**Uncrewed twin-hulled inspection boat**

**Who needs it**
- Bridge and water authorities must inspect culverts, piers and flooded tunnels where people should not go.
- We integrate inspection equipment and will build and support 50 boats a year.

**What it does**
- Films roof, walls and the way ahead in darkness; lights are aimed by hand.
- Sounds the bed, and sends pictures and data ashore live.

**Targets**
- At most 1,300 mm long and 850 mm wide.
- At most 450 mm above the water; floats in 250 mm.
- At most 25 kg ready to launch, plus 3.5 kg of customer's gear on deck.
- 98 N of thrust ahead at standstill; turns on the spot.
- 1.5 hours with every lamp lit, at 230 W in working use.
- Two people carry it; the handhold on each side takes 300 N upward.
- Dry compartments to IP67; river and brackish water, silt, weed.
- A hand stop on board, a lost link or a cut cable stops propulsion. Lights and recording stay on.
- Batteries change ashore without tools.

**Must accept**
- Our stock packs: 14.8 V, 16 Ah, 173 x 74 x 45 mm, 1.29 kg, XT60 plug.
- Scanning sonar: 77 mm across, 83 mm long, four M4 threads on a 56 mm circle.
- Echo sounder: 47 mm across, 40 mm long, two M4 threads on a 34 mm circle.
- Both heads must look past the hulls under water.

**Cost**
- Parts and outside work: 6,000 euros a boat, without the sonars.
- Tooling: 20,000 euros in all.

**Making**
- We assemble, wire and test. Nearby are the usual marine and light-engineering suppliers: foundries, laminators, machine shops, plastics moulders, print bureaus, sheet-metal and welding firms, coaters, board assemblers and catalogue dealers.

## Design

**Low roof, shallow bed**

The boat is squeezed between roof and bed, so I start with heights. I measure from the tips of the fins. The keels are at 115 mm, the main decks at 280 mm and the mast's cap at 561 mm. I estimate 21.5 kg ready to launch, which puts the water near 195 mm. Two waterplanes of about 0.2 m² each mean that 3.5 kg more sinks the boat about 9 mm.

The hulls are 1,160 mm long and 210 mm wide, with centre lines 524 mm apart. That spacing gives a metacentric radius of 0.4 × 0.262² / 0.025 = 1.1 m, so a mast and lamps up top do no harm.

Two load cases size the structure: 300 N on one handhold, and the full 98 N of thrust when mast or sonar hits something.

**One mould for both hulls**

A hundred hulls a year is too many to laminate by hand at this price, and too few to pay for an injection mould of this size. I choose rotomoulded HDPE: 4 mm walls, 3 degrees of draft, round edges. Port and starboard hulls are the same piece, so one mould serves.

HDPE does not bond to steel. The moulded-in stainless inserts are therefore hexagons with a groove: the flats take torque and the groove takes pull. HDPE also shrinks unevenly, so each M8 frame bolt passes a sleeve with an 11 mm bore, and each thruster bracket has a slot.

Each hull has two bought 5 inch screw-out hatches. The 173 mm pack cannot rise flat through a 134 mm thread. A strap tips its end up and it comes out aslant.

**Thrust without a dry motor**

A rudder does little at standstill, so I use one ducted propeller under each stern and steer by the difference in thrust. With one ahead and one astern at 49 N, the turning moment is 2 × 49 × 0.262 = 26 N·m; reverse thrust will be somewhat lower.

The annulus between the 78 mm bore and the 40 mm hub is 0.0035 m². For 49 N the jet must leave at √(49 / 3.52) = 3.7 m/s. An 80 mm pitch at 3,300 rpm advances 4.4 m/s, which leaves room for slip. The motor's rated 0.45 N·m gives 155 W at that speed, against 91 W in the jet. I estimate that the propeller needs 0.44 N·m, so the rated margin is thin; the peak is 0.6 N·m.

A sealed motor needs a shaft seal, and silt eats seals. I let a coated outrunner run flooded and drive the propeller directly. Its 4.95 mm stainless shaft runs in water-lubricated polymer bushes. Ahead thrust presses on about 58 mm² of flange, or 0.84 MPa. Wear in silty water needs testing.

Nozzle, hub parts and propellers are sintered PA12. At 100 sets a year, moulds for all these shapes would eat the tooling budget.

**A frame that carries people's hands**

A plate alone between the hulls would be heavy for its stiffness. I weld 25 x 15 x 2 mm 6061 tube into a frame and lay a 3 mm 5052 deck plate on it. The handholds are 25 mm tubes on bent uprights.

I put the whole 300 N at one end of a rail:
- The upright's foot sees 300 × 22 = 6.6 N·m. Across its bolt hole that is 127 MPa, the highest stress in the path; 5052-H32 yields near 190.
- The forward cross bar takes 262 N at 126 mm from the hull bolt, or 33 N·m. That is 73 MPa at its bolt holes and 53 MPa at the weld. The outer holes lie beside the weld, where 6061-T6 yields near 105 MPa.

The sonars hang on a 4 mm angle between two welded legs. Their lower ends are at 37 and 80 mm, below the keels but above the fin tips, so on a flat bed the fins touch first. If the big sonar snags at its tip, each leg takes 49 × 243 = 12 N·m, or 19 MPa at the weld. Bolted gussets brace the legs sideways. An anode sits beside the sonars.

**Light and eyes**

Four 18 W floodlights stand on the hull bolts, so their U brackets need no extra bolts in the frame. They tilt from level outboard through upright to 24 degrees inboard. Disc springs press 660 N on each friction washer: with friction of 0.2 at 4.6 mm radius, two washers hold 1.2 N·m, against about 0.07 N·m of lamp weight. Two spotlights tilt from 7 degrees down to 52 up. Each has at least 0.38 N·m of friction against about 0.08.

A camera with four lenses round the horizon and one upward tops the mast, and a forward and a side camera fill in. In a roof strike, 98 N at the cap bends the 16 mm mast tube to 65 MPa just above its foot. The compass sits in the mast, away from the heavy leads.

**Three packs, and no heavy current between hulls**

Lamps take 82 W and the electronics about 29 W. In 1.5 hours that is 167 of a pack's 237 Wh. The remaining 119 W of the 230 W budget is 60 W a hull, or 89 Wh each. One pack for the payload and one in each hull therefore suffice, and motor current stays in its hull. At full thrust shaft power and estimated losses come to about 244 W a hull, or 16.5 A, inside the 30 A speed controller.

Each hull's relay coil is fed from the payload pack, through the emergency stop, the hull cable and a deck switch. The hull's own pack is not wired to it. A pressed stop drops both relays; a lost link drops both through the payload board. A cut hull cable by itself drops only the relay of its own hull, and the other propeller would drive the boat in a circle. The cable also reports the voltage behind its relay, and a cut core reads zero. The payload board reads both reports every 10 ms, and ten zeros in a row from either hull, or 0.1 s, make it drop both relays. They stay open until the operator arms the boat again. The reading starts 0.5 s after arming, as the relays take 0.25 s to close. The board's firmware isn't in the model yet. None of these stops interrupts the lamps or the recording.

The electronics box is welded aluminium, which takes the modules' heat out through tray and posts. The payload pack has its own printed pod. Its lid carries the mast, so the pack slides out through a side door instead. A threaded conduit with a 22 mm bore joins box and pod. Its nut squeezes the gasket before the pod is screwed down, which is why the pod's deck holes are slots.

Eight M12 sockets on the box's aft face serve the floodlights, sonars, side camera and a service lead. One M16 cable runs to each hull. All are keyed, and most external leads are tied down.

**Building and servicing**

The frame is welded, drilled in one jig and coated. Deck plate, gussets, box and pod follow. The leads pass through the conduit while both lids are open. Rails and sonar beam go on next, then the complete hulls on four bolts, then the lamps. A thruster comes off whole, because its motor plug passes the hull's hole, washer and nut. Drive packs come out through hand-turned hatches, the payload pack behind two thumb screws.

The fins touch a floor about 400 mm from the transoms, but I estimate the centre of mass near 480 mm, or 515 mm with 3.5 kg of gear on the forward bar. Every boat is therefore delivered with a pair of trestles, one for each hull, welded from the frame's tube on feet 200 mm wide. Two rails topped with rubber carry the keel from 350 to 640 mm, and the fin hangs in the 60 mm gap between them. The tops are 150 mm high, which keeps the 115 mm fins 35 mm off the floor. The trestles stay ashore and come at extra cost; the model below leaves them out.

**Check**

- Length and width: met, 1,161 x 735 mm over the moulding seam, of 1,300 x 850.
- Height above water: about 366 mm without extra gear; draught about 205 mm with it. Both inside the limits of 450 and 250 mm by calculation, to be confirmed afloat.
- Mass: met by estimate, 21.5 of 25 kg. Two people lift about 105 N each, on rails that span the centre of mass.
- 3.5 kg of gear: deck strength met, 17 × 262 = 4.5 N·m or 7 MPa at the forward tube, of 105; trim to be tested.
- 98 N and turning on the spot: to be tested. If the torque exceeds the rated 0.45 N·m, a stronger motor is needed.
- 1.5 hours and 230 W: the packs hold enough. The payload pack keeps 70 Wh, and the floodlights go out at about 47; this cut-off and the propulsion share are to be tested.
- 300 N a handhold: met in rails and frame, 127 of 190 MPa in the upright and 73 of 105 MPa in the cross bar; the pull on the hulls' moulded-in inserts is to be tested.
- River and brackish water, silt, weed: not shown. Wear and corrosion need a trial, and nothing keeps weed out of the nozzles; whether they need a guard must be settled before release.
- IP67: to be tested. The printed pod relies on paint to close its pores.
- Stop functions: the hand stop is provided; a lost link and a cut hull cable drop both relays only with the firmware, which must be written and tested before release. A flat pack in one hull also stops both propellers, and the boat must then be fetched. This stays open: the firmware must warn in time for the way home, and the buyer must say how a stranded boat is reached.
- Packs without tools: met.
- Filming, lights and live data: provided; picture coverage and radio range to be tested.
- Packs and sonar heads: met, on their given sizes and threads.
- View past the hulls: partly missed; both heads reach below the keels, but the fins and the thrusters' nozzles stand in part of the scanning sonar's view; to be tested. A test can measure these shadows, not clear them. Turning the boat moves them: is that enough for the buyer?
- Cost: not costed; parts and outside work must be priced against 6,000 euros a boat, and tooling against 20,000. The single hull mould, printed thruster parts and bought hatches serve it.

Two weak spots remain open. Above some 30 degrees of tilt a spotlight's lead leans on the box lid's edge; the lead must be rerouted or the edge covered. On a level floor the boat tips onto its bows, and they can land on a foot. Ashore it may stand only on its trestles, and no boat goes out without them. They must still be drawn, and the buyer asked whether they will do.

design.py (build123d, millimetres) builds the pieces and their assembly, and ends with product, the parts list, where each made piece names the folder of its shop programs. Its other words: bodies: what moves as one, the first standing still; joins: how the copies of a body hold; joints: a tree, each at 0 in the pose drawn; cables: drawn only; order: each copy with the way it comes from, and how far; show: about six seconds of the product at work; yearly: how many are made in a year; spec: the ratings, loads, sizes and flows of such a product; drives: what moves each axis; tools: tool points with their payload; balances: it walks, flies, swims or balances. Part 1 of 4:

FILE: design.py
"""Catamaran inspection vessel: two moulded hulls with a ducted thruster each, and a bridge with lamps, cameras and sonars.
x runs to starboard, y forward from the transoms, z up from the tips of the fins."""
import functools
import math

from build123d import *


UP = (Align.CENTER, Align.CENTER, Align.MIN)
DOWN = (Align.CENTER, Align.CENTER, Align.MAX)
CLEAR = {3: 3.4, 4: 4.5, 5: 5.5, 6: 6.6, 8: 9}  # clearance holes by screw size
SINK = {3: 6.8, 4: 9}  # countersinks for ISO 10642
CLINCH_HOLE = 4.2  # M3 clinch nuts and standoffs
PITCH = {3: 0.5, 4: 0.7, 5: 0.8, 6: 1, 8: 1.25}
INSERT_L = 6  # brass heat-set inserts, in a hole of d + 1
PILOT = 2.2  # for 2.9 mm tapping screws
SHEET, THIN, THICK = 3, 2, 4  # sheet stock; each bends at a radius of its thickness

# Hull
HULL_X, SIDES = 262, (1, -1)  # starboard first
HULL_L, HULL_HALF, TRANSOM_HALF, HULL_WALL = 1160, 105, 97, 4
QUARTER_Y, QUARTER_R, SHOULDER_Y, NOSE_R, CORNER_R = 200, 1000, 690, 34, 12
SEAM_Z, STERN_Z, BOW_Z, DECK_Z = 228, 243, 254, 280
STEP_Y, DECK_END_Y, RISER_L, EDGE_R, DRAFT = 244, 748, 45, 8, 3
KEEL_Z, PAD_Z, TUCK, BILGE_R = 115, 170, 26, 14  # under water
KEEL_END_Y, FOREFOOT, ROCKER_R = 705, (1000, 178), 600  # the keel rises to the bow
RAMP_Y = (190, 320)  # the bottom drops from the thruster's flat to the keel
PANEL_Y, PANEL_HALF, PANEL_DEPTH, PANEL_R = (284, 706), 92, 3, 14
PANEL_Z = DECK_Z - PANEL_DEPTH
BAR_Y = (264, 728)
HATCH_Y, HATCH_HOLE, HATCH_PCD, HATCH_SCREWS = (389, 601), 141, 156, 6
SOCKET_Y = sum(HATCH_Y) / 2
SOCKET_HOLE, SOCKET_PITCH = 16, 20
SWITCH_X, SWITCH_HOLE = -48, 6.2
HULL_INSERT = {5: (12, 18), 8: (19, 20)}  # moulded-in hexagons: across the flats, and length; what is screwed on bears on their faces
INSERT_THREAD, INSERT_WAIST, INSERT_GROOVE = {5: 12, 8: 15}, {5: 8, 8: 13}, 4  # the melt fills a groove down to the waist
INSERT_RIM, INSERT_CORNER_R, INSERT_TIP_R, BOSS_ROOT_R = 2, 2, 1.9, 1  # round edges keep the wall over an insert even
SEAM_BEAD = (0.6, 2)  # height and width of the mould's parting line
THRUSTER_INSERT_Y, SHRINK_SLOT = (22, 162), 4  # the slot takes up the hull's shrinkage
FIN_INSERT_Y = (380, 510)
VENT_Y, VENT_Z, VENT_HOLE, VENT_HEAD = 45, 215, 6, 9
LEAD_Y, LEAD_X = 281, 0  # the motor lead's way through the ramp, whose normal runs out through the aft hatch
PENETRATOR_THREAD, PENETRATOR_L, PENETRATOR_FLANGE, PENETRATOR_OUTLET = 16, 18, (30, 3), (17, 7)  # the outlet: along the ramp and off it
PENETRATOR_WASHER = (17, 30, 3)  # ISO 7089; 3 N m on the nut puts 2 MPa on the wall
BREATHER_Y, BREATHER_HOLE, BREATHER_BOSS = 767, 16, (24, 3)  # the breather stands on the slope ahead of the deck
WIDE_WASHER = (5.3, 15, 1.2)  # ISO 7093
RAMP_ANGLE = math.degrees(math.atan2(PAD_Z - KEEL_Z, RAMP_Y[1] - RAMP_Y[0]))
QUARTER_ANGLE = math.degrees(math.atan2(HULL_HALF - TRANSOM_HALF, QUARTER_Y))

# Hatches: 5 inch screw-out deck plates
GASKET_T, GASKET_GAP = 3, 2  # sponge, as cut and as squeezed
RING_D, RING_T, RING_SPIGOT, RING_DEPTH, HATCH_THREAD, HATCH_PITCH = 168, 5, 140, 14, 134, 3
HATCH_D, HATCH_T, HATCH_SKIN, HATCH_SEAL = 172, 5, 3, (139, 2.5)
HATCH_GASKET_T, HATCH_SPACER = 4, (4.3, 7, 2.5)  # the spacers set the sponge's squeeze
BACKING, BACKING_REACH, BACKING_SPLIT = (142, 169, 6), 78, 1  # two half rings under the deck: bore, outside and thickness; their tips clear the controller plate
RING_Z = PANEL_Z + HATCH_SPACER[2]

# Inside the hull
CEILING_Z = PANEL_Z - HULL_WALL
PACK = (74, 173, 45)  # 4S 16 Ah lithium polymer pack
PACK_Y, PACK_Z = 622, 129
CRADLE_Y, CRADLE_T, CRADLE_Z = (575, 627), 25, 180
CRADLE_SQUEEZE, PACK_SQUEEZE, HORN_X, HORN_Z = 1.5, 0.5, (74, 86), 225  # the cradles stand tight between bottom, side and deck, and only touch the pack
BED_L, BED_WING = 110, 52  # the bed's wings reach under the cradles
PLUG_SLOT, PLUG_SQUEEZE, PLUG_LIP = (56, 178), 0.5, 2  # x and z of the floor of a cradle's pocket, in which two lips catch the XT60 pair
STOP_Y, STOP_W, STOP_TAIL, STOP_SQUEEZE = (FIN_INSERT_Y[1], 2 * PACK_Y - FIN_INSERT_Y[1]), 66, 22, 1  # the bosses that hold the pack's end stops
STOP_PIN = (HULL_INSERT[5][0], 26)  # a loose, drafted pin of the mould forms the forward boss: mean diameter and length
STOP_HOLE = STOP_PIN[0] + 2 * (HULL_WALL - STOP_SQUEEZE)
STRAP_W, STRAP_T, STRAP_Y, STRAP_LOOP, STRAP_LAP = 20, 1, 652, 24, 60
XT60, XT60_PITCH, SEAM = (15.6, 8.2), 7.2, 0.3
XT60_L = {"socket": 8, "plug": 16}
MOTOR_PLUG_D, MOTOR_PLUG_L, MOTOR_SOCKET_L = 13, 12, 22  # it passes the penetrator's hole, washer and nut
CARRIER_HALF, CARRIER_Y, CARRIER_DROP = 57, (-26, 17), 106  # from the deck socket
HULL_BOARD, HULL_BOARD_HOLES, HULL_BOARD_DROP, BOARD_T, BOARD_R, STANDOFF_L = (108, 72), (98, 62), 65, 1.6, 3, 10
ESC, ESC_HOLES, ESC_DROP, PLUG_WINDOW = (64, 30, 12), 56, 72, (22, 14)
HULL_PLUGS = {"pack": (-30, 24), "controller": (30, 24), "socket": (-14, -28), "switch": (-34, -28), "throttle": (34, -28)}  # on the hull board
FUSE_AT, FUSE_PEG = (-36, 6), 2.4
SOCKET_FLANGE, SOCKET_FLANGE_T, BARREL_L = 27, 3, 10
FIN_FOOT, FIN_FOOT_T = (40, 154), 6
FIN_ROWS = [(0, 394, 496, 10), (35, 394, 478, 9), (70, 392, 453, 7.5), (97, 390, 425, 5), (109, 390, 402, 2.5)]  # depth, trailing edge, leading edge, thickness

# Thruster: s runs aft along its axis from the base's front face
THRUSTER_Y, MOUNT_T, PAD_R = 114, 7, 50
THRUSTER_Z = PAD_Z - MOUNT_T - PAD_R
MOUNT = (42, 164)
HUB_D, BASE_L, BASE_FLOOR = 40, 15, 13
TUBE_D, TUBE_COLLAR, TUBE_END = 11.96, 15, 37  # one turned tube centres the stator on the bushes
KEY, KEY_S, KEY_DEPTH = 2, (5, 25), 1.2  # DIN 6885 A, in the tube, the base and the stator
NOZZLE_S, NOZZLE_BORE, NOZZLE_D = (7, 63), 78, 97
PAD_S, PAD_PITCH = 36.5, 19  # four M3 on a 19 mm square
ARM_S, TAIL_ARM_S, FOOT_R, FOOT_W, SCREW_SEAT_R = 14, 56, 43, 10, 45.5
NOSE_L, NOSE_SCREW_X, NOSE_SEAT, NOSE_POCKET, TAIL_S = 38, 14, 5, 6.2, (48.5, 86)
STATOR_D, STATOR_BORE, STATOR_S = 28, 12, (17, 35)
ROTOR_D, ROTOR_S, ROTOR_WEB, AIR_GAP, ROTOR_SCREW_X = 35, (16, 44), 4.5, 0.4, 9
SHAFT_D, SHAFT_RUN, SHAFT_S = 5, 4.95, (-8, 44)
FLAT_R, FLAT_S = 2.1, ((-8, -2), (39.5, 44))  # for the set screws of the collar and the rotor
BUSH_D, BUSH_L, BUSH_FLANGE, BUSH_PRESS, END_PLAY = 7, 8, 11, 0.06, 0.25  # flanged polymer bush 5 x 7 x 8
BUSH_BORE = 5.1  # as sold; the press closes it to 5.04 (E10), which leaves 0.09 on the shaft
COLLAR_D, COLLAR_L = 10, 6  # DIN 705 A5
PROP_D, PROP_PITCH, BLADES, BLADE_S, PROP_END = 76, 80, 3, 34, 3
BLADE_ATTACK = 3  # degrees steeper than the helix, as the sections have no camber
BLADE_ROWS = [(18.5, 24, 3.4), (24, 28, 2.8), (30, 30, 2.3), (35, 27, 1.9), (39, 20, 1.6)]  # radius, chord, thickness
FLUSH_D, FLUSH_PCD = 5, 19  # the pressure behind the propeller drives water through four holes in hub and rotor, past the aft bush, and forward through the motor
LEAD_R, LEAD_D = 12, 6.3  # three cores of 1.3 mm2
WELL_D, WELL_S = (7.8, 9), 11  # the lead is potted in a well that widens inward, so that the resin cannot pull out
TAIL_R, TAIL_D, TAIL_PITCH, SPLICE_S = 10.5, 1.6, 2, 9  # the stator's three tails meet the lead in the resin
CLIP_X, CLIP_W, CLIP_T, NOTCH_LEAN = 11, 10, 1, 18  # the lead's clip, under the bracket's forward screw

# Frame
BAR_L, BAR_W, BAR_H, BAR_WALL, BAR_R, CAP_T = 666, 25, 15, 2, 1.5, 2
SLEEVE_HOLE, SLEEVE_D, SLEEVE_BORE = 14, 14.06, 11  # wide on the M8 bolts for the hulls' shrinkage
TUBE_SPACER, SPACER_HOLE = (5.3, 8), 8.2  # inside the tubes at each M5 bolt
BAR_TOP = DECK_Z + BAR_H
RAIL_X = 136
SIDE_BAR_L = BAR_Y[1] - BAR_Y[0] - BAR_W
PLATE_HALF, PLATE_Y = 156, (BAR_Y[0] - BAR_W / 2, 825)
PLATE_Z = BAR_TOP + SHEET
EDGE_BREAK = 0.3  # milled round both faces of the deck plate, and left undrawn
DECK_BOLT_X, DECK_BOLT_IN = (82, 112), 3
LEG_X, LEG_Y, LEG_L = 140, PLATE_Y[0] + SHEET, 150
GUSSET_BOLT_Z, BEAM_BOLT_Z = (250, 217), (158, 142)
GUSSET_X, GUSSET_Z, GUSSET_TOE, GUSSET_FLANGE_X = (66, 148), 205, 15, 123
GUSSET_SLOT, GUSSET_TIE = (113, 247, 30, 10), (84, 264)
GUSSET_PLAY = 2  # slots in the top flange let a gusset find its welded leg
BEAM_HALF, BEAM_Y, BEAM_Z, BEAM_HOLE, SHELF_HALF, SHELF_L = 150, LEG_Y - THICK, (120, 167), 6.5, 126, 89  # under water
SONAR_AT, SONAR_D, SONAR_L, SONAR_PCD = (0, 300), 77, 83, 56
SOUNDER_AT, SOUNDER_D, SOUNDER_L, SOUNDER_PCD = (85, 300), 47, 40, 34
GUIDE_W, GUIDE_H, GUIDE_L, GUIDE_SCREW = 64, 22, 36, (20, 281)
SERVICE_D, SERVICE_L = 20, 62  # the capped inline socket of the service lead
INLINE_D, INLINE_L, INLINE_BOOT, INLINE_AT = 14, 32, 24, (-157, 258)  # the coupling in the port aft lamp's lead
TIE_X, TIE_W, TIE_T, TIE_TAIL, TIE_LEAD = (-186, -62, 162), 3.6, 1, 18, (254, 301)  # cable ties round the aft bar, and the y and z of the lead in them
ANODE_AT, ANODE_D, ANODE_T = (-85, 300), 50, 12

# Rails
RAIL_D, RAIL_WALL, RAIL_Z, RAIL_Y = 25, 2, 381, (388, 660)
UPRIGHT_W, UPRIGHT_FOOT, UPRIGHT_TOP, FOOT_HOLES, RAIL_SCREW_PITCH = 25, 56, 13, (22, 45), 10
PLUG_D, PLUG_L = 20.7, 16  # bonded in the tube's raw bore
CLAMP_Y, CLAMP_D, CLAMP_W, CLAMP_LUG, CLAMP_DROP, CLAMP_SLIT = 559, 35, 20, 16, 21, 1.5
SIDE_CAMERA_D, SIDE_CAMERA_L, SIDE_CAMERA_DROP, SIDE_CAMERA_TAB = 34, 46, 25, 9

# Floodlights
LAMP_W, LAMP_FRONT, LAMP_BACK, LAMP_BACK_W, LAMP_OFFSET, BEZEL_W, BEZEL_T, WINDOW_W = 66, 47, 21, 50, 9, 69, 11, 52
LAMP_RIBS, RIB_PITCH, RIB_GAP, OUTLET_Z = 7, 8.5, 4.5, 22
BEZEL_NOTCH, LAMP_BREATHER, LAMP_BREATHER_D = (5, 3), (-30, 22), 10  # notches round the bezel: in from its edge, and deep; y and z of the breather on one side
LAMP_PAN, LAMP_LEAN = 30, 18
YOKE_T, YOKE_W, YOKE_BELLY, PIVOT_Y, PIVOT_Z = 3, 22, 28, 4, 36
FRICTION_T = {5: 1, 6: 1.6}
DISC_SPRING, DISC_FITTED = {5: (12, 5.2, 0.6, 0.95), 6: (12.5, 6.2, 0.7, 1)}, {5: 0.7, 6: 0.78}  # DIN 2093: outside, bore, thickness, free height; 500 and 660 N as fitted
YOKE_HALF = LAMP_W / 2 + FRICTION_T[6] + YOKE_T

# Electronics box
BOX_W, BOX_L, BOX_H, BOX_Y, LID_T = 206, 144, 95, 362, 5
BOX_TOP = PLATE_Z + BOX_H
FLANGE_T, OPENING, OPENING_R = 11, (170, 108), 8
WELD_CHAMFER = 2.5
FLANGE_TAP = (6.5, 8.2)  # depths of the lid's threads and of their drill
LID_SCREWS, LID_SEAL, LID_SEAL_R, GROOVE, CORD = (188, 126), (176, 114), 11, (2.7, 1.5), 2
SOCKET_Z, SOCKET_PITCH_X, SOCKETS = 375, 18.5, 4  # M12 x 1 sockets, IEC 61076-2-101; so many each side
SIDE_SOCKET, BUTTON, BUTTON_D, BUTTON_L = (318, 373), (400, 375), 12, 16
AERIALS, SMA_D, SMA_PITCH, WHIP_L = (62, 80), 6.35, 0.706, 108  # SMA, 1/4-36
AERIAL_Y = 358
SMA_TAIL, SMA_GRIP, SMA_OUTLET = 8, 5, (11, 5)  # the sockets feed through to angled plugs under the lid; the outlet: off the axis and below the socket
AERIAL_TURNS = (0, 45, 180, 0)  # the way each of these plugs points
POSTS, POST_FLATS, POST_L, POST_SEAL = (148, 86), 14, 24, (7, 1.5)
POST_TAPS, POST_RECESS = (11.5, 6), (10.2, 1.2)  # depths of the M4 and the M3; the seal's recess
TRAY, SPACER_L, MAIN_BOARD = (164, 102), 25, (158, 96)
TRAY_Z = PLATE_Z + SHEET + POST_L
MODULES = {"Video computer": ((-18, 2), (56, 78, 20)), "Data radio": ((-65, 0), (30, 58, 13)), "Network switch": ((43, -15), (46, 46, 14)), "Autopilot": ((40, 30), (52, 38, 17))}  # place and size
MODULE_SOCKETS = {"Video computer": {"forward camera": (90, 13), "mast camera": (90, 2), "aerial": (90, -10), "board": (90, -21), "network": (270, 12)},  # the way each faces, and its place along that side
                  "Data radio": {"network": (180, -12), "whip": (180, -2), "aerial": (180, 8), "board": (180, 20)},
                  "Network switch": {"computer": (270, -7), "radio": (270, 4), "service": (270, 15), "board": (0, -8), "autopilot": (0, 6)},
                  "Autopilot": {"board": (90, -10), "aerial": (90, 6), "compass": (0, 2), "network": (0, -11)}}
MODULE_HOLE_IN, MODULE_LUG_T = 5, 3
MODULE_PLUG, MODULE_PLUG_IN = (8, 4, 8), 3  # small locking plugs: width, height and length, and how far they go in
BOARD_Z = TRAY_Z + THIN + SPACER_L
MAIN_PLUGS = {"port forward lamp": (-60, -38), "port aft lamp": (-44, -38), "scanning sonar": (-27, -38), "echo sounder": (-11, -38), "side camera": (10, -38), "starboard aft lamp": (44, -38), "starboard forward lamp": (60, -38),
              "port hull": (-71, -12), "starboard hull": (71, -12), "button": (64, 24), "pack": (-8, 26), "port spotlight": (24, -38), "starboard spotlight": (33, -38), "computer": (-68, 8), "network": (68, 6), "autopilot": (44, 40), "radio": (-58, 33), "stop": (16, 36)}  # on the payload board
VENT_AT, CONDUIT_AT = (-60, 360), (0, 352)  # x and z on the forward plate
CONDUIT_D, CONDUIT_HOLE, CONDUIT_BORE, CONDUIT_FLANGE = 38, 28, 22, (54, 4)  # the bore passes an XT60 plug
CONDUIT_THREAD, CONDUIT_PITCH, CONDUIT_RELIEF, CONDUIT_ENTRY, CONDUIT_NUT = 32, 1.5, (29.6, 3), 15, (41, 7)  # M32 x 1.5, EN 60423, with a gland's lock nut
CONDUIT_SEAT, CONDUIT_WAY = 52, 35  # the pod's boss, and its hole, which is wide for the play between box and pod

# Battery pod, mast and spotlights
POD_W, POD_L, POD_H, POD_Y, POD_WALL, POD_R, POD_RIM, POD_LIP = 190, 142, 81.5, 529, 3, 10, 7, 1.5
POD_TOP = PLATE_Z + POD_H
POD_LID_Z = POD_TOP + GASKET_GAP + THICK
POD_SCREWS, POD_FEET, POD_BOSS = (174, 126), (150, 106), 12
POD_PLAY = 4  # slots in the deck plate let the conduit's nut draw the pod home
POD_PACK_Y, POD_SHELF, PACK_PLAY = 10, 13, 0.2  # the pack slides in from port through four foam frames
FRAME_X, FRAME_WALL = (31.5, 56.5), 10
PAD_FOAM, PAD_PITCH_Y, PAD_SQUEEZE = (24, 40, 12), 48, 1  # two pads on each end of the pack
DOOR, DOOR_WAY, DOOR_Z, DOOR_RISE, DOOR_SCREWS = (122, 64), (98, 50), 36, 6, 111  # in the pod's port end
STOP_Z, STOP_THREAD, STOP_FLAT, STOP_WALL, STOP_L, STOP_HEAD = 47, 16, 7.3, 5, 20, 40  # the emergency stop
STOP_TURRET, STOP_LUG = (38, 28), (2.8, 0.5, 6)  # it stands on a turret, so that its solder lugs end short of the pod's forward wall and the pack cannot reach them
BASE_SEAL, BASE_RECESS, LID_WAY = (14, 1.5), (17.2, 1.2), 12  # round the cables' ways under the mast and the camera; their plugs pass
POD_GAP = POD_Y - POD_L / 2 - BOX_Y - BOX_L / 2
POD_SOCKET_AT = (28, 482)  # the spotlights plug into the lid
MAST_Y, MAST_D, MAST_WALL, MAST_FIT = 530, 16, 1.5, 16.2
FOOT_D, FOOT_T, FOOT_NECK, FOOT_H, FOOT_PCD = 44, 5, 22, 24, 34
HEAD_Z, HEAD_D, HEAD_H, HEAD_FLOOR, HEAD_SOCKET, HEAD_THREAD, HEAD_THREAD_L = 520, 42, 36, 10, 8, 36, 8
HEAD_SEAL, HEAD_SEAT, HEAD_GROOVE = (34, 1.5), (37, 2.5), 34.6  # the O-ring runs in a plain bore above the thread
LENS_Z, LENS_D, LENSES = 19, 10, 4
PANE_D, PANE_T, PANE_PLAY = 12, 1.5, 0.2  # each window is bonded on the floor of a counterbore, and leaves its lens over 100 degrees
CAMERA_PEG, CAMERA_PEG_X = (3, 3), 12  # turns the camera's lenses to the windows
HEAD_CAP_D, HEAD_CAP_T, HEAD_CAP_SPIGOT, SKYLIGHT_D, SKYLIGHT_T = 56, 5, 7, 24, 2
MAST_L = HEAD_Z + HEAD_SOCKET - POD_LID_Z - FOOT_T
COMPASS_Z, COMPASS_L = 480, 25  # in the mast, away from the heavy leads
SPOT_X, SPOT_Y, SPOT_PIVOT_Z, SPOT_RISE, SPOT_D, SPOT_HEAD_D, SPOT_L, SPOT_TAIL, SPOT_TAB = 64, 484, 399, 23, 30, 38, 138, 22, 8
SPOT_EAR_T, SPOT_EAR, SPOT_SCREWS = 8, (-11, 21), (-6, 16)  # from the pivot, forward
SPOT_BEZEL, SPOT_CAP = 8, 12  # the seams of the bezel and of the tail cap, from their ends
SPOT_TAP = (7.5, 9.7)  # depths of the M4 threads and of their drill
CAMERA_Y, CAMERA, CAMERA_SCREWS, STATUS_AT, STATUS_D = 574, (48, 30, 36), 32, (-19, 26), 5


def sin(angle):
    return math.sin(math.radians(angle))


def cos(angle):
    return math.cos(math.radians(angle))


def tan(angle):
    return math.tan(math.radians(angle))


def ring_of(diameter, count, start=0):
    """Evenly spaced places on a pitch circle."""
    return [(diameter / 2 * cos(start + 360 * k / count), diameter / 2 * sin(start + 360 * k / count)) for k in range(count)]


def corners(width, length):
    return [(sx * width / 2, sy * length / 2) for sx, sy in ((-1, -1), (1, -1), (1, 1), (-1, 1))]


def outline(points, plane=Plane.XY):
    """A sketch through (u, v) or (u, v, corner radius)."""
    area = sum(a[0] * b[1] - a[1] * b[0] for a, b in zip(points, [*points[1:], points[0]]))
    with BuildSketch(plane) as sketch:
        Polygon(*[p[:2] for p in (points if area > 0 else points[::-1])], align=None)
        for u, v, *radius in points:
            if radius and radius[0]:
                fillet(sketch.vertices().sort_by_distance((u, v, 0))[0], radius[0])
    return sketch.sketch


def angle_strip(foot, height, t, plane):
    """The section of a bent angle with its outer corner at the origin."""
    return outline([(0, 0, 2 * t), (foot, 0), (foot, t), (t, t, t), (t, height), (0, height)], plane)


def channel_strip(half, height, t, plane):
    """The section of a bent channel, standing on its back."""
    return outline([(-half, 0, 2 * t), (half, 0, 2 * t), (half, height), (half - t, height), (half - t, t, t), (t - half, t, t), (t - half, height), (-half, height)], plane)


def drills(places, d, plane=Plane.XY):
    """A sketch of equal holes."""
    with BuildSketch(plane) as sketch, Locations(*places):
        Circle(d / 2)
    return sketch.sketch


def turned(profile):
    """A plain round piece from its half section (r, z)."""
    with BuildPart() as piece:
        revolve(outline(profile, Plane.XZ), Axis.Z)
    return piece.part


def facing(origin, z, x=None):
    """The place at origin whose z axis points the given way."""
    return Location(Plane(origin, x_dir=x or ((0, 1, 0) if abs(z[0]) > 0.5 else (1, 0, 0)), z_dir=z))


# ---------------------------------------------------------------- standard parts

def make_button_screw(d, length):
    head, high = {3: (5.7, 1.65), 4: (7.6, 2.2), 5: (9.5, 2.75), 6: (10.5, 3.3)}[d]
    with BuildPart() as screw:
        with BuildSketch(Plane.XZ):
            with BuildLine():
                Polyline((0.2 * head, high), (0, high), (0, -length), (0.4 * d, -length), (d / 2, 0.1 * d - length), (d / 2, 0), (head / 2, 0), (head / 2, 0.15 * high))
                RadiusArc((head / 2, 0.15 * high), (0.2 * head, high), -0.5 * head)
            make_face()
        revolve(axis=Axis.Z)
        with BuildSketch(Plane.XY.offset(high)):
            RegularPolygon(0.3 * d, 6, major_radius=False)
        extrude(amount=-0.6 * high, mode=Mode.SUBTRACT)
    return screw.part


def make_sunk_screw(d, length):
    head = 2.24 * d
    with BuildPart() as screw:
        revolve(outline([(0, 0), (head / 2, 0), (d / 2, (d - head) / 2), (d / 2, 0.1 * d - length), (0.4 * d, -length), (0, -length)], Plane.XZ), Axis.Z)
        with BuildSketch():
            RegularPolygon(0.3 * d, 6, major_radius=False)
        extrude(amount=-0.4 * d, mode=Mode.SUBTRACT)
    return screw.part


def make_hex_bolt(d, length):
    flats, high = {6: (10, 4), 8: (13, 5.3)}[d]
    with BuildPart() as bolt:
        with BuildSketch():
            RegularPolygon(flats / 2, 6, major_radius=False)
        extrude(amount=high)
        Cylinder(d / 2, length, align=DOWN)
        chamfer(bolt.edges().sort_by(Axis.Z)[0], 0.6)
    return bolt.part


def make_tapping_screw(length):
    return turned([(0, 2.4), (1.8, 2.4), (2.75, 1.3), (2.75, 0), (1.45, 0), (1.45, 2.3 - length), (0.3, -length), (0, -length)])


def make_set_screw():
    return turned([(0, 0), (1.5, 0), (1.5, -2.65), (1.15, -3), (0, -3)])


def make_nut(d, flats, high, collar=0):
    with BuildPart() as nut:
        with BuildSketch():
            RegularPolygon(flats / 2, 6, major_radius=False)
        extrude(amount=high)
        if collar:
            Cylinder(0.45 * flats, high + collar, align=UP)
        Hole(d / 2)
    return nut.part


def make_ring(bore, outside, z0, z1):
    """Washers, tubes and clinch standoffs."""
    return turned([(bore / 2, z0), (outside / 2, z0), (outside / 2, z1), (bore / 2, z1)])


def make_insert(d, length):
    return make_ring(d, d + 1, -length, 0)


def insert_body(d, wall=0.0):
    """A hull insert's rounded hexagon; with wall, the boss that the melt lays over it."""
    flats, length = HULL_INSERT[d]
    with BuildPart() as body:
        with BuildSketch() as hexagon:
            RegularPolygon(flats / 2 + wall, 6, major_radius=False)
            fillet(hexagon.vertices(), INSERT_CORNER_R + wall)
        extrude(amount=-length - wall)
        fillet(body.edges().group_by(Axis.Z)[0], INSERT_TIP_R + wall)
    return body.part


def make_hull_insert(d):
    """Closed, and moulded in: its flats take the screw's torque and its groove the pull"""
    with BuildPart() as insert:
        add(insert_body(d))
        add(make_ring(INSERT_WAIST[d], 2 * HULL_INSERT[d][0], -INSERT_RIM - INSERT_GROOVE, -INSERT_RIM), mode=Mode.SUBTRACT)
        Cylinder(d / 2, INSERT_THREAD[d], align=DOWN, mode=Mode.SUBTRACT)
    return insert.part


def make_thumb_screw():
    with BuildPart() as screw:
        revolve(outline([(0, 9.5), (8, 9.5, 0.5), (8, 6), (4, 6), (4, 0), (2, 0), (2, -11.6), (1.6, -12), (0, -12)], Plane.XZ), Axis.Z)
        with Locations((0, 0, 6)), PolarLocations(8.3, 18):
            Cylinder(0.7, 3.5, align=UP, mode=Mode.SUBTRACT)
    return screw.part


def make_pack_coupling():
    """An XT60 pair that hangs on its leads: the boat's socket below the origin and the pack's plug above it, drawn mated as one"""
    w, t = XT60[0] / 2, XT60[1] / 2
    with BuildPart() as coupling:
        for inset, start, end in ((0, -XT60_L["socket"], -SEAM), (1, -SEAM, SEAM), (0, SEAM, XT60_L["plug"])):
            extrude(outline([(inset - w, inset - t), (w - 2, inset - t), (w - inset, 2 - t), (w - inset, t - 2), (w - 2, t - inset), (inset - w, t - inset)], Plane.XY.offset(start)), amount=end - start)
    return coupling.part


def make_membrane_vent():
    return turned([(0, -7), (6, -7), (6, 0), (8.5, 0), (8.5, 7, 2), (0, 7)])


def make_disc_spring(d):
    """At its free height; the screw's head presses it down."""
    outside, bore, t, free = DISC_SPRING[d]
    return turned([(bore / 2, free), (bore / 2, free - t), (outside / 2, 0), (outside / 2, t)])


def make_clinch_nut():
    return turned([(1.5, -0.9), (CLINCH_HOLE / 2, -0.9), (CLINCH_HOLE / 2, 0), (3.15, 0), (3.15, 1.5), (1.5, 1.5)])


def make_o_ring(bore, cord):
    with BuildPart() as ring:
        Torus((bore + cord) / 2, cord / 2)
    return ring.part


def make_socket(thread, flats, wall):
    """A sealed circular panel socket: it screws into the wall, and the plug's ring screws onto its barrel."""
    with BuildPart() as socket:
        with BuildSketch():
            RegularPolygon(flats / 2, 6, major_radius=False)
        extrude(amount=SOCKET_FLANGE_T)
        with Locations((0, 0, -wall - 4)):
            Cylinder(thread / 2, wall + 4 + SOCKET_FLANGE_T + BARREL_L, align=UP)
        with Locations((0, 0, SOCKET_FLANGE_T + BARREL_L)):
            Cylinder(thread / 2 - 2, 6, align=DOWN, mode=Mode.SUBTRACT)
    return socket.part


def make_plug(thread, length):
    """The moulded, keyed plug for that socket."""
    r = thread / 2
    with BuildPart() as plug:
        revolve(outline([(r, 0), (r + 1.6, 0), (r + 1.6, BARREL_L + 2), (r, BARREL_L + 3), (r, length - 8), (4, length), (0, length), (0, BARREL_L), (r, BARREL_L)], Plane.XZ), Axis.Z)
        with Locations((0, 0, 2)), PolarLocations(r + 2.2, 12):
            Cylinder(1, BARREL_L - 2, align=UP, mode=Mode.SUBTRACT)
    return plug.part


# ---------------------------------------------------------------- hull

def waterline(z, inset, corner, rake):
    """The hull's outline at a height: inset from the seam's, with the transom moved forward by rake."""
    half, nose, nose_y = HULL_HALF - inset, NOSE_R - inset, HULL_L - NOSE_R
    taper = HULL_HALF - NOSE_R
    sweep_r = ((nose_y - SHOULDER_Y) ** 2 + taper ** 2) / (2 * taper)
    entry = math.degrees(math.asin((nose_y - SHOULDER_Y) / sweep_r))
    side_y = QUARTER_Y + QUARTER_R * tan(QUARTER_ANGLE / 2)
    quarter = (HULL_HALF - QUARTER_R + (QUARTER_R - inset) * cos(QUARTER_ANGLE), side_y - (QUARTER_R - inset) * sin(QUARTER_ANGLE))
    aft, leg = quarter[0] - (quarter[1] - rake) * tan(QUARTER_ANGLE), corner * tan(45 - QUARTER_ANGLE / 2)
    side = [(aft - leg, rake), (aft + leg * sin(QUARTER_ANGLE), rake + leg * cos(QUARTER_ANGLE)), quarter, (half, side_y), (half, SHOULDER_Y), (nose * cos(entry), nose_y + nose * sin(entry))]
    with BuildLine(Plane.XY.offset(z)) as line:
        for hand in (1, -1):
            p = [(hand * x, y) for x, y in side]
            RadiusArc(p[0], p[1], -hand * corner)
            Line(p[1], p[2])
            RadiusArc(p[2], p[3], -hand * (QUARTER_R - inset))
            Line(p[3], p[4])
            RadiusArc(p[4], p[5], -hand * (sweep_r + nose))
        Line(p[0], side[0])
        ThreePointArc(side[5], (0, nose_y + nose), p[5])
    return Wire(line.edges())


def tuck(z, wall=0.0):
    """How far a side has drawn in at a height under the seam: first by the draft, then ever faster toward the keel."""
    depth, curve = SEAM_Z - z, (TUCK - (SEAM_Z - KEEL_Z) * tan(DRAFT)) / (SEAM_Z - KEEL_Z) ** 2
    return depth * tan(DRAFT) + curve * depth ** 2 + wall * math.hypot(1, tan(DRAFT) + 2 * curve * depth)


def hatch_screws():
    return [(x, y0 + y) for y0 in HATCH_Y for x, y in ring_of(HATCH_PCD, HATCH_SCREWS)]


def hull_inserts():
    """Each insert: thread, place on the skin, and 1 on the deck or -1 under the bottom."""
    return [(8, (0, y, DECK_Z), 1) for y in BAR_Y] + [(5, (0, y, PAD_Z), -1) for y in THRUSTER_INSERT_Y] + [(5, (0, y, KEEL_Z), -1) for y in FIN_INSERT_Y]


def keel(y):
    """The bottom's height under the battery, where it starts to rise."""
    slope = math.degrees(math.atan2(FOREFOOT[1] - KEEL_Z, FOREFOOT[0] - KEEL_END_Y))
    run = max(0, y - KEEL_END_Y + ROCKER_R * tan(slope / 2))
    return KEEL_Z + ROCKER_R - math.sqrt(ROCKER_R ** 2 - run ** 2)


@functools.cache
def hull_body(wall=0.0):
    """The hull as the mould gives it; with wall, the room inside it."""
    low, high = KEEL_Z - 2, DECK_Z + 5
    lean = (high - SEAM_Z) * tan(DRAFT)
    sheer = [(-20, STERN_Z), (STEP_Y - 6, STERN_Z, 6), (STEP_Y, DECK_Z, 11), (DECK_END_Y, DECK_Z, 16), (DECK_END_Y + RISER_L, STERN_Z + 2, 40), (HULL_L + 20, BOW_Z)]
    rocker = [(HULL_L + 20, 218), (*FOREFOOT, ROCKER_R), (KEEL_END_Y, KEEL_Z, ROCKER_R), (RAMP_Y[1], KEEL_Z, 120), (RAMP_Y[0], PAD_Z, 120), (-20, PAD_Z)]
    seam = waterline(SEAM_Z, wall, CORNER_R - wall, wall)
    bottom = Solid.make_loft([waterline(z, tuck(z, wall), CORNER_R + (SEAM_Z - z) / 10 - wall, wall + (SEAM_Z - z) * tan(DRAFT)) for z in (low, (low + SEAM_Z) / 2)] + [seam])
    topsides = Solid.make_loft([seam, waterline(high, wall + lean, CORNER_R - wall - lean, wall + lean)], ruled=True)
    with BuildPart() as hull:
        add([bottom, topsides])
        with BuildSketch(Plane.YZ):
            add(outline(sheer + rocker))
            if wall:
                offset(amount=-wall)
        extrude(amount=HULL_HALF + 20, both=True, mode=Mode.INTERSECT)
        upright = lambda f: abs(f.normal_at().Z) < 0.5 and (abs(f.normal_at().X) > 0.3 or not 20 < f.center().Y < HULL_L - 60)
        rim = {e for f in hull.faces() if upright(f) for e in f.edges()} & {e for f in hull.faces() if not upright(f) for e in f.edges()}
        fillet([e for e in rim if e.center().Z > SEAM_Z], EDGE_R - wall)
        fillet([e for e in hull.edges() if e in rim and e.center().Z < SEAM_Z], BILGE_R - wall)
        # Sunk panel round the hatches, with sides at 45 degrees
        with BuildSketch(Plane.XY.offset(PANEL_Z - wall)), Locations((0, sum(PANEL_Y) / 2)):
            grow = wall * tan(22.5) - PANEL_DEPTH
            RectangleRounded(2 * (PANEL_HALF + grow), PANEL_Y[1] - PANEL_Y[0] + 2 * grow, PANEL_R + grow)
        extrude(amount=PANEL_DEPTH + 1, taper=-45, mode=Mode.SUBTRACT)
        if not wall:
            high, wide = SEAM_BEAD
            add(Solid.make_loft([waterline(SEAM_Z + dz, inset, CORNER_R - inset, inset) for dz, inset in ((-wide, high), (0, -high), (wide, high))], ruled=True))
    return hull.part


def stop_pin(wall=0.0):
    """The mould's loose pin under the pack's forward stop; with wall, the boss that the melt lays over it."""
    (d, length), root = STOP_PIN, (0, STOP_Y[1], keel(STOP_Y[1]))
    r = lambda z: d / 2 + wall + (length / 2 - z) * tan(DRAFT)
    return Pos(root) * turned([(0, -2), (r(-2), -2), (r(length + wall), length + wall, 2 + wall), (0, length + wall)])


def lead_seat():
    """Where the motor lead's penetrator sits on the ramp; z points out of the hull."""
    return Plane((LEAD_X, LEAD_Y, PAD_Z - (LEAD_Y - RAMP_Y[0]) * tan(RAMP_ANGLE)), x_dir=(1, 0, 0), z_dir=(0, -sin(RAMP_ANGLE), -cos(RAMP_ANGLE)))


def vent_seat():
    """Where the mould's vent tube went in, on the starboard quarter; z points out of the hull."""
    x = TRANSOM_HALF + VENT_Y * tan(QUARTER_ANGLE) - tuck(VENT_Z)
    return Plane((x, VENT_Y, VENT_Z), z_dir=(cos(QUARTER_ANGLE), -sin(QUARTER_ANGLE), tuck(VENT_Z + 0.5) - tuck(VENT_Z - 0.5)))


def breather_seat():
    """On the slope ahead of the deck; z points out of the hull."""
    drop = DECK_Z - STERN_Z - 2
    return Plane((0, BREATHER_Y, DECK_Z - (BREATHER_Y - DECK_END_Y) * drop / RISER_L), x_dir=(1, 0, 0), z_dir=(0, drop, RISER_L))


def wall_holes():
    """Motor lead, the mould's vent and the breather: seat and diameter."""
    return [(lead_seat(), PENETRATOR_THREAD + 0.5), (vent_seat(), VENT_HOLE), (breather_seat(), BREATHER_HOLE)]


def deck_holes():
    """Deck socket, its four screws and the switch: x, y, diameter."""
    return [(0, SOCKET_Y, SOCKET_HOLE), (SWITCH_X, SOCKET_Y, SWITCH_HOLE), *[(x, SOCKET_Y + y, CLEAR[3]) for x, y in corners(SOCKET_PITCH, SOCKET_PITCH)]]


def moulded_inserts():
    """The room that the inserts take, each with the screw that holds it in the mould."""
    return [facing(place, (0, 0, way)) * (make_hull_insert(d) + make_window(d, INSERT_THREAD[d])) for d, place, way in hull_inserts()]


def hull_room():
    with BuildPart() as room:
        add(hull_body(HULL_WALL))
        add([facing(place, (0, 0, way)) * insert_body(d, HULL_WALL) for d, place, way in hull_inserts()], mode=Mode.SUBTRACT)
        fillet(room.edges(Select.NEW), BOSS_ROOT_R)
        add(stop_pin(HULL_WALL), mode=Mode.SUBTRACT)
    return room.part


def make_hull():
    with BuildPart() as hull:
        add(hull_body())
        add([hull_room(), stop_pin(), *moulded_inserts()], mode=Mode.SUBTRACT)
        with BuildSketch(Plane.XY.offset(PANEL_Z)):
            with Locations(*[(0, y) for y in HATCH_Y]):
                Circle(HATCH_HOLE / 2)
            with Locations(*hatch_screws()):
                Circle(CLEAR[4] / 2)
            for x, y, d in deck_holes():
                with Locations((x, y)):
                    Circle(d / 2)
        extrude(amount=2 * HULL_WALL, both=True, mode=Mode.SUBTRACT)
        for seat, d in wall_holes():
            with Locations(seat):
                Cylinder(d / 2, 4 * HULL_WALL, mode=Mode.SUBTRACT)
    return hull.part


def vent_plug_profile():
    return [(0, 2), (VENT_HEAD / 2 - 1, 2), (VENT_HEAD / 2, 1), (VENT_HEAD / 2, 0), (VENT_HOLE / 2, 0), (VENT_HOLE / 2, -5.5), (VENT_HOLE / 2 - 0.5, -6), (0, -6)]


def make_vent_plug():
    return turned(vent_plug_profile())


def make_breather_boss():
    (flange, high), r = BREATHER_BOSS, BREATHER_HOLE / 2
    return turned([(6, high), (flange / 2, high, 1), (flange / 2, 0), (r, 0), (r, -HULL_WALL - 1), (6, -HULL_WALL - 1)])


def make_hatch_gasket():
    with BuildPart() as gasket:
        with BuildSketch():
            Circle(RING_D / 2)
            Circle(HATCH_HOLE / 2, mode=Mode.SUBTRACT)
            with PolarLocations(HATCH_PCD / 2, HATCH_SCREWS):
                Circle(HATCH_SPACER[1] / 2, mode=Mode.SUBTRACT)
        extrude(amount=HATCH_GASKET_T)
    return gasket.part


def backing_screws():
    return [(x, y) for x, y in ring_of(HATCH_PCD, HATCH_SCREWS) if x > 0]


def make_hatch_backing():
    """Half a ring, so that it passes the opening. It takes three of the hatch's screws, and holds the deck flat against the gasket"""
    bore, outside, thick = BACKING
    with BuildPart() as backing:
        with BuildSketch() as half:
            Circle(outside / 2)
            Circle(bore / 2, mode=Mode.SUBTRACT)
            with Locations((BACKING_SPLIT / 2, 0)):
                Rectangle(outside, 2 * BACKING_REACH, align=(Align.MIN, Align.CENTER), mode=Mode.INTERSECT)
            fillet(half.vertices().group_by(Axis.X)[0], 1)
        extrude(amount=thick)
        extrude(drills(backing_screws(), 4), amount=thick, mode=Mode.SUBTRACT)
    return backing.part


def make_hatch_ring():
    inner, outer = HATCH_SEAL[0] / 2 - 0.4, HATCH_SEAL[0] / 2 + HATCH_SEAL[1] + 0.4
    floor = RING_T - 0.8 * HATCH_SEAL[1]
    with BuildPart() as ring:
        revolve(outline([(HATCH_THREAD / 2, -RING_DEPTH), (RING_SPIGOT / 2, -RING_DEPTH), (RING_SPIGOT / 2, 0), (RING_D / 2, 0), (RING_D / 2, RING_T), (outer, RING_T), (outer, floor), (inner, floor), (inner, RING_T), (HATCH_THREAD / 2, RING_T)], Plane.XZ), Axis.Z)
        with Locations((0, 0, RING_T)), PolarLocations(HATCH_PCD / 2, HATCH_SCREWS):
            CounterSinkHole(CLEAR[4] / 2, SINK[4] / 2, RING_T, 90)
    return ring.part


def make_hatch_lid():
    r, plug = HATCH_D / 2, HATCH_THREAD / 2
    with BuildPart() as lid:
        revolve(outline([(0, HATCH_T), (r, HATCH_T, 4), (r, 1 - RING_T), (r - 1.5, 1 - RING_T), (r - 1.5, 0), (plug, 0), (plug, -14), (plug - 8, -14), (plug - 8, HATCH_T - HATCH_SKIN), (0, HATCH_T - HATCH_SKIN)], Plane.XZ), Axis.Z)
        for hand in SIDES:  # two finger pockets
            extrude(outline([(hand * 21, -22, 7), (hand * 57, 0, 7), (hand * 21, 22, 7)], Plane.XY.offset(-9)), amount=12)
            extrude(outline([(hand * 23, -18.5, 5), (hand * 53, 0, 5), (hand * 23, 18.5, 5)], Plane.XY.offset(-7)), amount=12, mode=Mode.SUBTRACT)
    return lid.part


def make_fin():
    """The forked nose hooks under the forward screw's washer; the aft screw holds it"""
    middle = sum(FIN_INSERT_Y) / 2
    with BuildPart() as fin:
        for depth, aft, fore, thick in FIN_ROWS:
            with BuildSketch(Plane((0, aft - middle, -FIN_FOOT_T - depth))):
                with BuildLine():
                    chord = fore - aft
                    Spline((0.5, 0), (0.4 * thick, 0.35 * chord), (thick / 2, 0.68 * chord), (0, chord), (-thick / 2, 0.68 * chord), (-0.4 * thick, 0.35 * chord), (-0.5, 0))
                    Line((-0.5, 0), (0.5, 0))
                make_face()
        loft()
        with BuildSketch():
            SlotOverall(FIN_FOOT[1], FIN_FOOT[0], rotation=90)
            with Locations((0, FIN_INSERT_Y[0] - middle)):
                Circle(CLEAR[5] / 2, mode=Mode.SUBTRACT)
            with Locations((0, FIN_INSERT_Y[1] - middle + 10)):
                SlotCenterToCenter(20, CLEAR[5], rotation=90, mode=Mode.SUBTRACT)
        extrude(amount=-FIN_FOOT_T)
    return fin.part


def make_battery_cradle():
    """One cheek of the pack's seat, with a slot for the pack's plug. Its foot stands on a wing of the bed and its horn under the deck, so that neither can come up"""
    floor, jaw = KEEL_Z + HULL_WALL, PACK[0] / 2 - PACK_SQUEEZE
    side = lambda z: (HULL_HALF - tuck(z, HULL_WALL) + CRADLE_SQUEEZE, z - floor)
    top, head = CEILING_Z + CRADLE_SQUEEZE - floor, HULL_HALF - HULL_WALL - (CEILING_Z - SEAM_Z) * tan(DRAFT) + CRADLE_SQUEEZE
    with BuildPart() as cradle:
        with BuildSketch():
            add(outline([(jaw, PACK_Z - floor, 1), (BED_WING, PACK_Z - floor), (BED_WING, 0, 1), (*side(floor), BILGE_R - HULL_WALL), (*side((floor + CRADLE_Z) / 2), 200), (*side(CRADLE_Z), 200), (*side(SEAM_Z), 100),
                         (head, top, 4), (HORN_X[1], top, 1), (HORN_X[0], HORN_Z - floor, 20), (jaw, CRADLE_Z - floor, 10)]))
            with Locations((PLUG_SLOT[0], PLUG_SLOT[1] - floor)):
                RectangleRounded(XT60[0] - 2 * PLUG_SQUEEZE, XT60[1], 1, align=(Align.CENTER, Align.MIN), mode=Mode.SUBTRACT)
                Rectangle(XT60[0] - 2 * PLUG_LIP, HORN_Z - PLUG_SLOT[1], align=(Align.CENTER, Align.MIN), mode=Mode.SUBTRACT)
        extrude(amount=CRADLE_T)
    return cradle.part


def make_battery_bed():
    """The pack is strapped to it. Its four wings are caught under the cradles, and spread them against the hull's sides"""
    with BuildPart() as bed:
        with BuildSketch():
            RectangleRounded(PACK[0], BED_L, 3)
            with Locations(*[(0, y - HATCH_Y[1]) for y in CRADLE_Y]):
                RectangleRounded(2 * BED_WING, CRADLE_T, 1)
        extrude(amount=PACK_Z - KEEL_Z - HULL_WALL)
    return bed.part


def band(path, plane, width, t):
    """A strap or tie round the outside of an outline."""
    with BuildPart() as strap:
        with BuildSketch(plane):
            add(offset(outline(path), t, mode=Mode.PRIVATE))
            add(outline(path), mode=Mode.SUBTRACT)
        extrude(amount=width / 2, both=True)
    return strap.part


def make_lifting_strap():
    """Round a drive pack, with a loop on top for two fingers"""
    w, h = PACK[0] / 2, PACK[2]
    girth, loop = [(-w, 0, 3), (w, 0, 3), (w, h, 3), (-w, h, 3)], [(-w + 12, h + STRAP_T, 1), (w - 12, h + STRAP_T, 1), (w - 20, h + STRAP_LOOP, 10), (20 - w, h + STRAP_LOOP, 10)]
    with BuildPart() as strap:
        add([band(path, Plane.XZ, STRAP_W, STRAP_T) for path in (girth, loop)])
    return strap.part


def make_hold_down_strap():
    """Hook-and-loop tape round the pack and its bed, between the cradles; its ends lap under the hatch"""
    w, h, floor = PACK[0] / 2, PACK[2], KEEL_Z + HULL_WALL + STRAP_T - PACK_Z
    with BuildPart() as strap:
        add(band([(-w, floor, 1), (w, floor, 1), (w, h, 3), (-w, h, 3)], Plane.XZ, STRAP_W, STRAP_T))
        with Locations((0, 0, h + STRAP_T)):
            Box(STRAP_LAP, STRAP_W, STRAP_T, align=UP)
    return strap.part


def make_battery_stop():
    """Pushed onto a boss in the hull's bottom, it bears on one end of the pack"""
    reach = PACK_Y - PACK[1] / 2 - STOP_Y[0] + STOP_SQUEEZE
    with BuildPart() as stop:
        with BuildSketch():
            with Locations((0, (reach - STOP_TAIL) / 2)):
                RectangleRounded(STOP_W, reach + STOP_TAIL, 5)
            Circle(STOP_HOLE / 2, mode=Mode.SUBTRACT)
        extrude(amount=CRADLE_T)
    return stop.part


def make_pack():
    with BuildPart() as pack:
        Box(*PACK, align=UP)
        fillet(pack.edges(), 3)
    return pack.part


def carrier_wall():
    """The controller plate's hanging leg, seen from aft."""
    return Plane((0, CARRIER_Y[0], 0), x_dir=(1, 0, 0), z_dir=(0, -1, 0))

def make_controller_plate():
    """Hangs under the deck socket, and carries the hull board and the speed controller"""
    with BuildPart() as plate:
        extrude(angle_strip(CARRIER_Y[1] - CARRIER_Y[0], CARRIER_DROP, THIN, Plane((0, CARRIER_Y[0], 0), x_dir=(0, 1, 0), z_dir=(-1, 0, 0))), amount=CARRIER_HALF, both=True)
        fillet(plate.edges().filter_by(Axis.Z).group_by(Axis.Y)[-1] + plate.edges().filter_by(Axis.Y).group_by(Axis.Z)[0], 4)
        for x, y, d in deck_holes():
            extrude(drills([(x, y - SOCKET_Y)], CLINCH_HOLE if d == CLEAR[3] else d), amount=-THIN, mode=Mode.SUBTRACT)
        extrude(drills([(x, z - HULL_BOARD_DROP) for x, z in corners(*HULL_BOARD_HOLES)], CLINCH_HOLE, carrier_wall()), amount=-THIN, mode=Mode.SUBTRACT)
        extrude(drills([(s * ESC_HOLES / 2, -ESC_DROP) for s in SIDES], CLEAR[3], carrier_wall()), amount=-THIN, mode=Mode.SUBTRACT)
        with BuildSketch(carrier_wall()), Locations((0, -HULL_BOARD_DROP)), Locations(HULL_PLUGS["pack"], HULL_PLUGS["controller"]):
            RectangleRounded(*PLUG_WINDOW, 3)  # the board's two XT60 sockets look through, toward the forward hatch
        extrude(amount=-THIN, mode=Mode.SUBTRACT)
    return plate.part


def board_outline(size, holes):
    with BuildSketch() as sketch:
        RectangleRounded(*size, BOARD_R)
        with GridLocations(*holes, 2, 2):
            Circle(1.6, mode=Mode.SUBTRACT)
    return sketch.sketch


def make_hull_board():
    with BuildPart() as board:
        extrude(board_outline(HULL_BOARD, HULL_BOARD_HOLES), amount=BOARD_T)
        extrude(drills([FUSE_AT], FUSE_PEG), amount=BOARD_T, mode=Mode.SUBTRACT)  # the fuse holder's peg
    return board.part


def make_speed_controller():
    with BuildPart() as esc:
        Box(*ESC, align=UP)
        fillet(esc.edges().filter_by(Axis.Z), 2)
        with Locations((0, 0, ESC[2])), GridLocations(1, 5, 1, 5):
            Box(ESC[0], 2, 3, align=DOWN, mode=Mode.SUBTRACT)
        extrude(drills([(s * ESC_HOLES / 2, 0) for s in SIDES], 3), amount=6, mode=Mode.SUBTRACT)
    return esc.part


def make_deck_socket():
    with BuildPart() as socket:
        with BuildSketch():
            RectangleRounded(SOCKET_FLANGE, SOCKET_FLANGE, 3)
            with GridLocations(SOCKET_PITCH, SOCKET_PITCH, 2, 2):
                Circle(CLEAR[3] / 2, mode=Mode.SUBTRACT)
        extrude(amount=SOCKET_FLANGE_T)
        Cylinder(8, SOCKET_FLANGE_T + BARREL_L, align=UP)
        Cylinder(SOCKET_HOLE / 2 - 0.3, 12, align=DOWN)
    return socket.part


def make_deck_switch():
    with BuildPart() as switch:
        Box(13, 12, 14, align=DOWN)
        revolve(outline([(0, 0), (3, 0), (3, 10), (1.3, 10), (1.6, 19, 1), (0, 19)], Plane.XZ), Axis.Z)
    return switch.part


def make_switch_boot():
    """The silicone hood on the switch's nut; its skin over the nut and its rib on the deck are left undrawn"""
    return turned([(3.1, 4), (3.1, 4.3), (1.8, 5.5), (1.8, 13.3), (0, 13.3), (0, 14.5), (2.6, 14.5, 1.5), (3, 7), (4.6, 5), (4.6, 4)])


def make_penetrator():
    """Potted on the motor's lead, which leaves it along the ramp"""
    (flange, thick), (reach, off) = PENETRATOR_FLANGE, PENETRATOR_OUTLET
    with BuildPart() as penetrator:
        Cylinder(flange / 2, thick, align=UP)
        with BuildSketch():
            RegularPolygon(8.5, 6, major_radius=False, rotation=30)
        extrude(amount=off + 6)
        with Locations(facing((0, 0, off), (0, 1, 0))):
            Cylinder(5, reach, align=UP)
        Cylinder(PENETRATOR_THREAD / 2, PENETRATOR_L, align=DOWN)
    return penetrator.part


def make_motor_coupling():
    """The thruster's keyed three-pole plug below the origin, in the speed controller's socket; they hang on their leads, and are drawn mated as one"""
    r = MOTOR_PLUG_D / 2
    return turned([(0, -MOTOR_PLUG_L), (r, -MOTOR_PLUG_L, 2), (r, -SEAM), (r - 1, -SEAM), (r - 1, SEAM), (r, SEAM), (r, MOTOR_SOCKET_L, 2), (0, MOTOR_SOCKET_L)])


# ---------------------------------------------------------------- thruster: z is s, y is up; under water

def radial(angle, r, s):
    """The plane across a radius of the thruster; z points outward."""
    return Plane((r * cos(angle), r * sin(angle), s), x_dir=(0, 0, 1), z_dir=(cos(angle), sin(angle), 0))


def pad_holes():
    return [(x, PAD_S + s) for x, s in corners(PAD_PITCH, PAD_PITCH)]


def nozzle_arms():
    """Angle and s of each arm's screw: four for the base, four for the tail cone."""
    return [(90 * k, ARM_S) for k in range(4)] + [(45 + 90 * k, TAIL_ARM_S) for k in range(4)]


def make_nozzle():
    bore, outside, (front, back) = NOZZLE_BORE / 2, NOZZLE_D / 2, NOZZLE_S
    pad = Plane((0, PAD_R, 0), x_dir=(1, 0, 0), z_dir=(0, -1, 0))
    with BuildPart() as nozzle:
        revolve(outline([(bore + 2.5, front, 1.5), (outside, front, 4), (outside, front + 16, 20), (outside - 1.5, front + 24, 20), (outside - 1.5, back, 2.5), (bore + 1, back, 1), (bore, back - 12, 20), (bore, front + 11, 20)], Plane.XZ), Axis.Z)
        extrude(outline([(-9, front + 1, 6), (9, front + 1, 6), (16, PAD_S - 14, 8), (16, PAD_S + 16, 6), (-16, PAD_S + 16, 6), (-16, PAD_S - 14, 8)], pad), amount=8)
        extrude(drills(pad_holes(), 4, pad), amount=INSERT_L + 1, mode=Mode.SUBTRACT)
        for angle, s in nozzle_arms():
            with Locations(radial(angle, FOOT_R + 0.15, s + (-4 if s == ARM_S else 4))):  # a pocket for the foot, open to the nearer end
                Box(20, FOOT_W + 0.4, 8, align=DOWN, mode=Mode.SUBTRACT)
            with Locations(radial(angle, PAD_R + 1, s)):
                CounterBoreHole(1.6, 3.1, PAD_R + 1 - SCREW_SEAT_R, PAD_R + 1 - FOOT_R)
    return nozzle.part


def arm(angle, s, root, tip, foot):
    """One strut from the hub to the nozzle, with its foot. root, tip and foot: from s to s."""
    with BuildPart() as strut:
        for r, (a, b) in ((HUB_D / 2 - 2, root), (NOZZLE_BORE / 2 + 1, tip)):
            with BuildSketch(radial(angle, r, (a + b) / 2)):
                Ellipse((b - a) / 2, 2.2)
        loft()
        with Locations(radial(angle, FOOT_R, sum(foot) / 2)):
            Box(foot[1] - foot[0], FOOT_W, FOOT_R - NOZZLE_BORE / 2, align=DOWN)
        with Locations(radial(angle, FOOT_R, s)):
            Cylinder(3.2, 10, align=DOWN)
            Cylinder(PILOT / 2, 8.5, align=DOWN, mode=Mode.SUBTRACT)
    return strut.part


def lead_well():
    return Pos(0, LEAD_R) * turned([(0, 0), (WELL_D[0] / 2, 0), (WELL_D[1] / 2, WELL_S), (0, WELL_S)])


def stator_tails():
    return drills([(k * TAIL_PITCH, TAIL_R) for k in (-1, 0, 1)], TAIL_D, Plane.XY.offset(SPLICE_S))


def make_lead_potting():
    """Grips the lead's sheath in the base, and seals its joints to the stator."""
    with BuildPart() as potting:
        add(lead_well())
        extrude(drills([(0, LEAD_R)], LEAD_D), amount=SPLICE_S, mode=Mode.SUBTRACT)
        extrude(stator_tails(), amount=WELL_S, mode=Mode.SUBTRACT)
    return potting.part


def make_lead_clip():
    """A lined P-clip, with its screw's hole at the origin; band and lining are drawn as one"""
    r = LEAD_D / 2 + CLIP_T
    with BuildPart() as clip:
        with BuildSketch(Plane.XZ):
            with Locations((CLIP_X, 0)):
                Rectangle(CLIP_X + CLIP_W / 2, CLIP_T, align=Align.MAX)
            with Locations((CLIP_X, -r)):
                Circle(r)
                Circle(LEAD_D / 2, mode=Mode.SUBTRACT)
        extrude(amount=CLIP_W / 2, both=True)
        fillet(clip.edges().filter_by(Axis.Z).group_by(Axis.X)[0], 4)
        extrude(drills([(0, 0)], WIDE_WASHER[0]), amount=-CLIP_T, mode=Mode.SUBTRACT)
    return clip.part


def flushing_holes(s):
    return drills(ring_of(FLUSH_PCD, 4, 45), FLUSH_D, Plane.XY.offset(s))


def make_thruster_base():
    r = HUB_D / 2
    arms = [arm(angle, s, (0.5, BASE_L - 0.5), (s - 5, s + 5), (s - 5.5, s + 6)) for angle, s in nozzle_arms()[:4]]
    with BuildPart() as base:
        revolve(outline([(0, 0), (r, 0), (r, BASE_L), (r - 3, BASE_L), (r - 3, BASE_FLOOR, 1), (0, BASE_FLOOR)], Plane.XZ), Axis.Z)
        add(arms)
        extrude(drills([(0, 0)], STATOR_BORE), amount=BASE_L, mode=Mode.SUBTRACT)
        with Locations((0, -STATOR_BORE / 2, 0)):
            Box(KEY + 0.4, KEY + 0.4, BASE_L, align=UP, mode=Mode.SUBTRACT)
        add(lead_well(), mode=Mode.SUBTRACT)
        with BuildSketch(Plane.XY.offset(WELL_S)), Locations((0, TAIL_R)):
            SlotCenterToCenter(2 * TAIL_PITCH, TAIL_D + 1)
        extrude(amount=BASE_FLOOR - WELL_S, mode=Mode.SUBTRACT)
        extrude(drills([(s * NOSE_SCREW_X, 0) for s in SIDES], PILOT), amount=BASE_L, mode=Mode.SUBTRACT)
    return base.part


def stator_tube_profile():
    r, collar, bore = TUBE_D / 2, TUBE_COLLAR / 2, BUSH_D / 2
    return [(bore + 0.3, 0), (r - 0.4, 0), (r, 0.4), (r, BASE_FLOOR), (collar, BASE_FLOOR), (collar, STATOR_S[0]), (r, STATOR_S[0]), (r, TUBE_END - 0.4), (r - 0.4, TUBE_END),
            (bore + 0.3, TUBE_END), (bore, TUBE_END - 0.3), (bore, 0.3)]


def key_seat():
    """The key's outline on the floor of its slot."""
    with BuildSketch(radial(-90, TUBE_D / 2 - KEY_DEPTH, sum(KEY_S) / 2)) as seat:
        SlotOverall(KEY_S[1] - KEY_S[0], KEY)
    return seat.sketch


def make_stator_tube():
    with BuildPart() as tube:
        revolve(outline(stator_tube_profile(), Plane.XZ), Axis.Z)
        extrude(key_seat(), amount=TUBE_COLLAR / 2, mode=Mode.SUBTRACT)
    return tube.part


def make_stator_key():
    with BuildPart() as key:
        extrude(key_seat(), amount=KEY)
    return key.part


def ogive(start, end, straight):
    """The half section of a cone with a short cylinder at its base."""
    way = math.copysign(1, end - start)
    with BuildSketch(Plane.XZ) as sketch:
        with BuildLine():
            Polyline((0, end), (0, start), (HUB_D / 2, start), (HUB_D / 2, start + way * straight))
            flank = TangentArc((HUB_D / 2, start + way * straight), (3, end - way * 1.2), tangent=(0, way))
            TangentArc((0, end), flank @ 1, tangent=(1, 0))
        make_face()
    return sketch.sketch
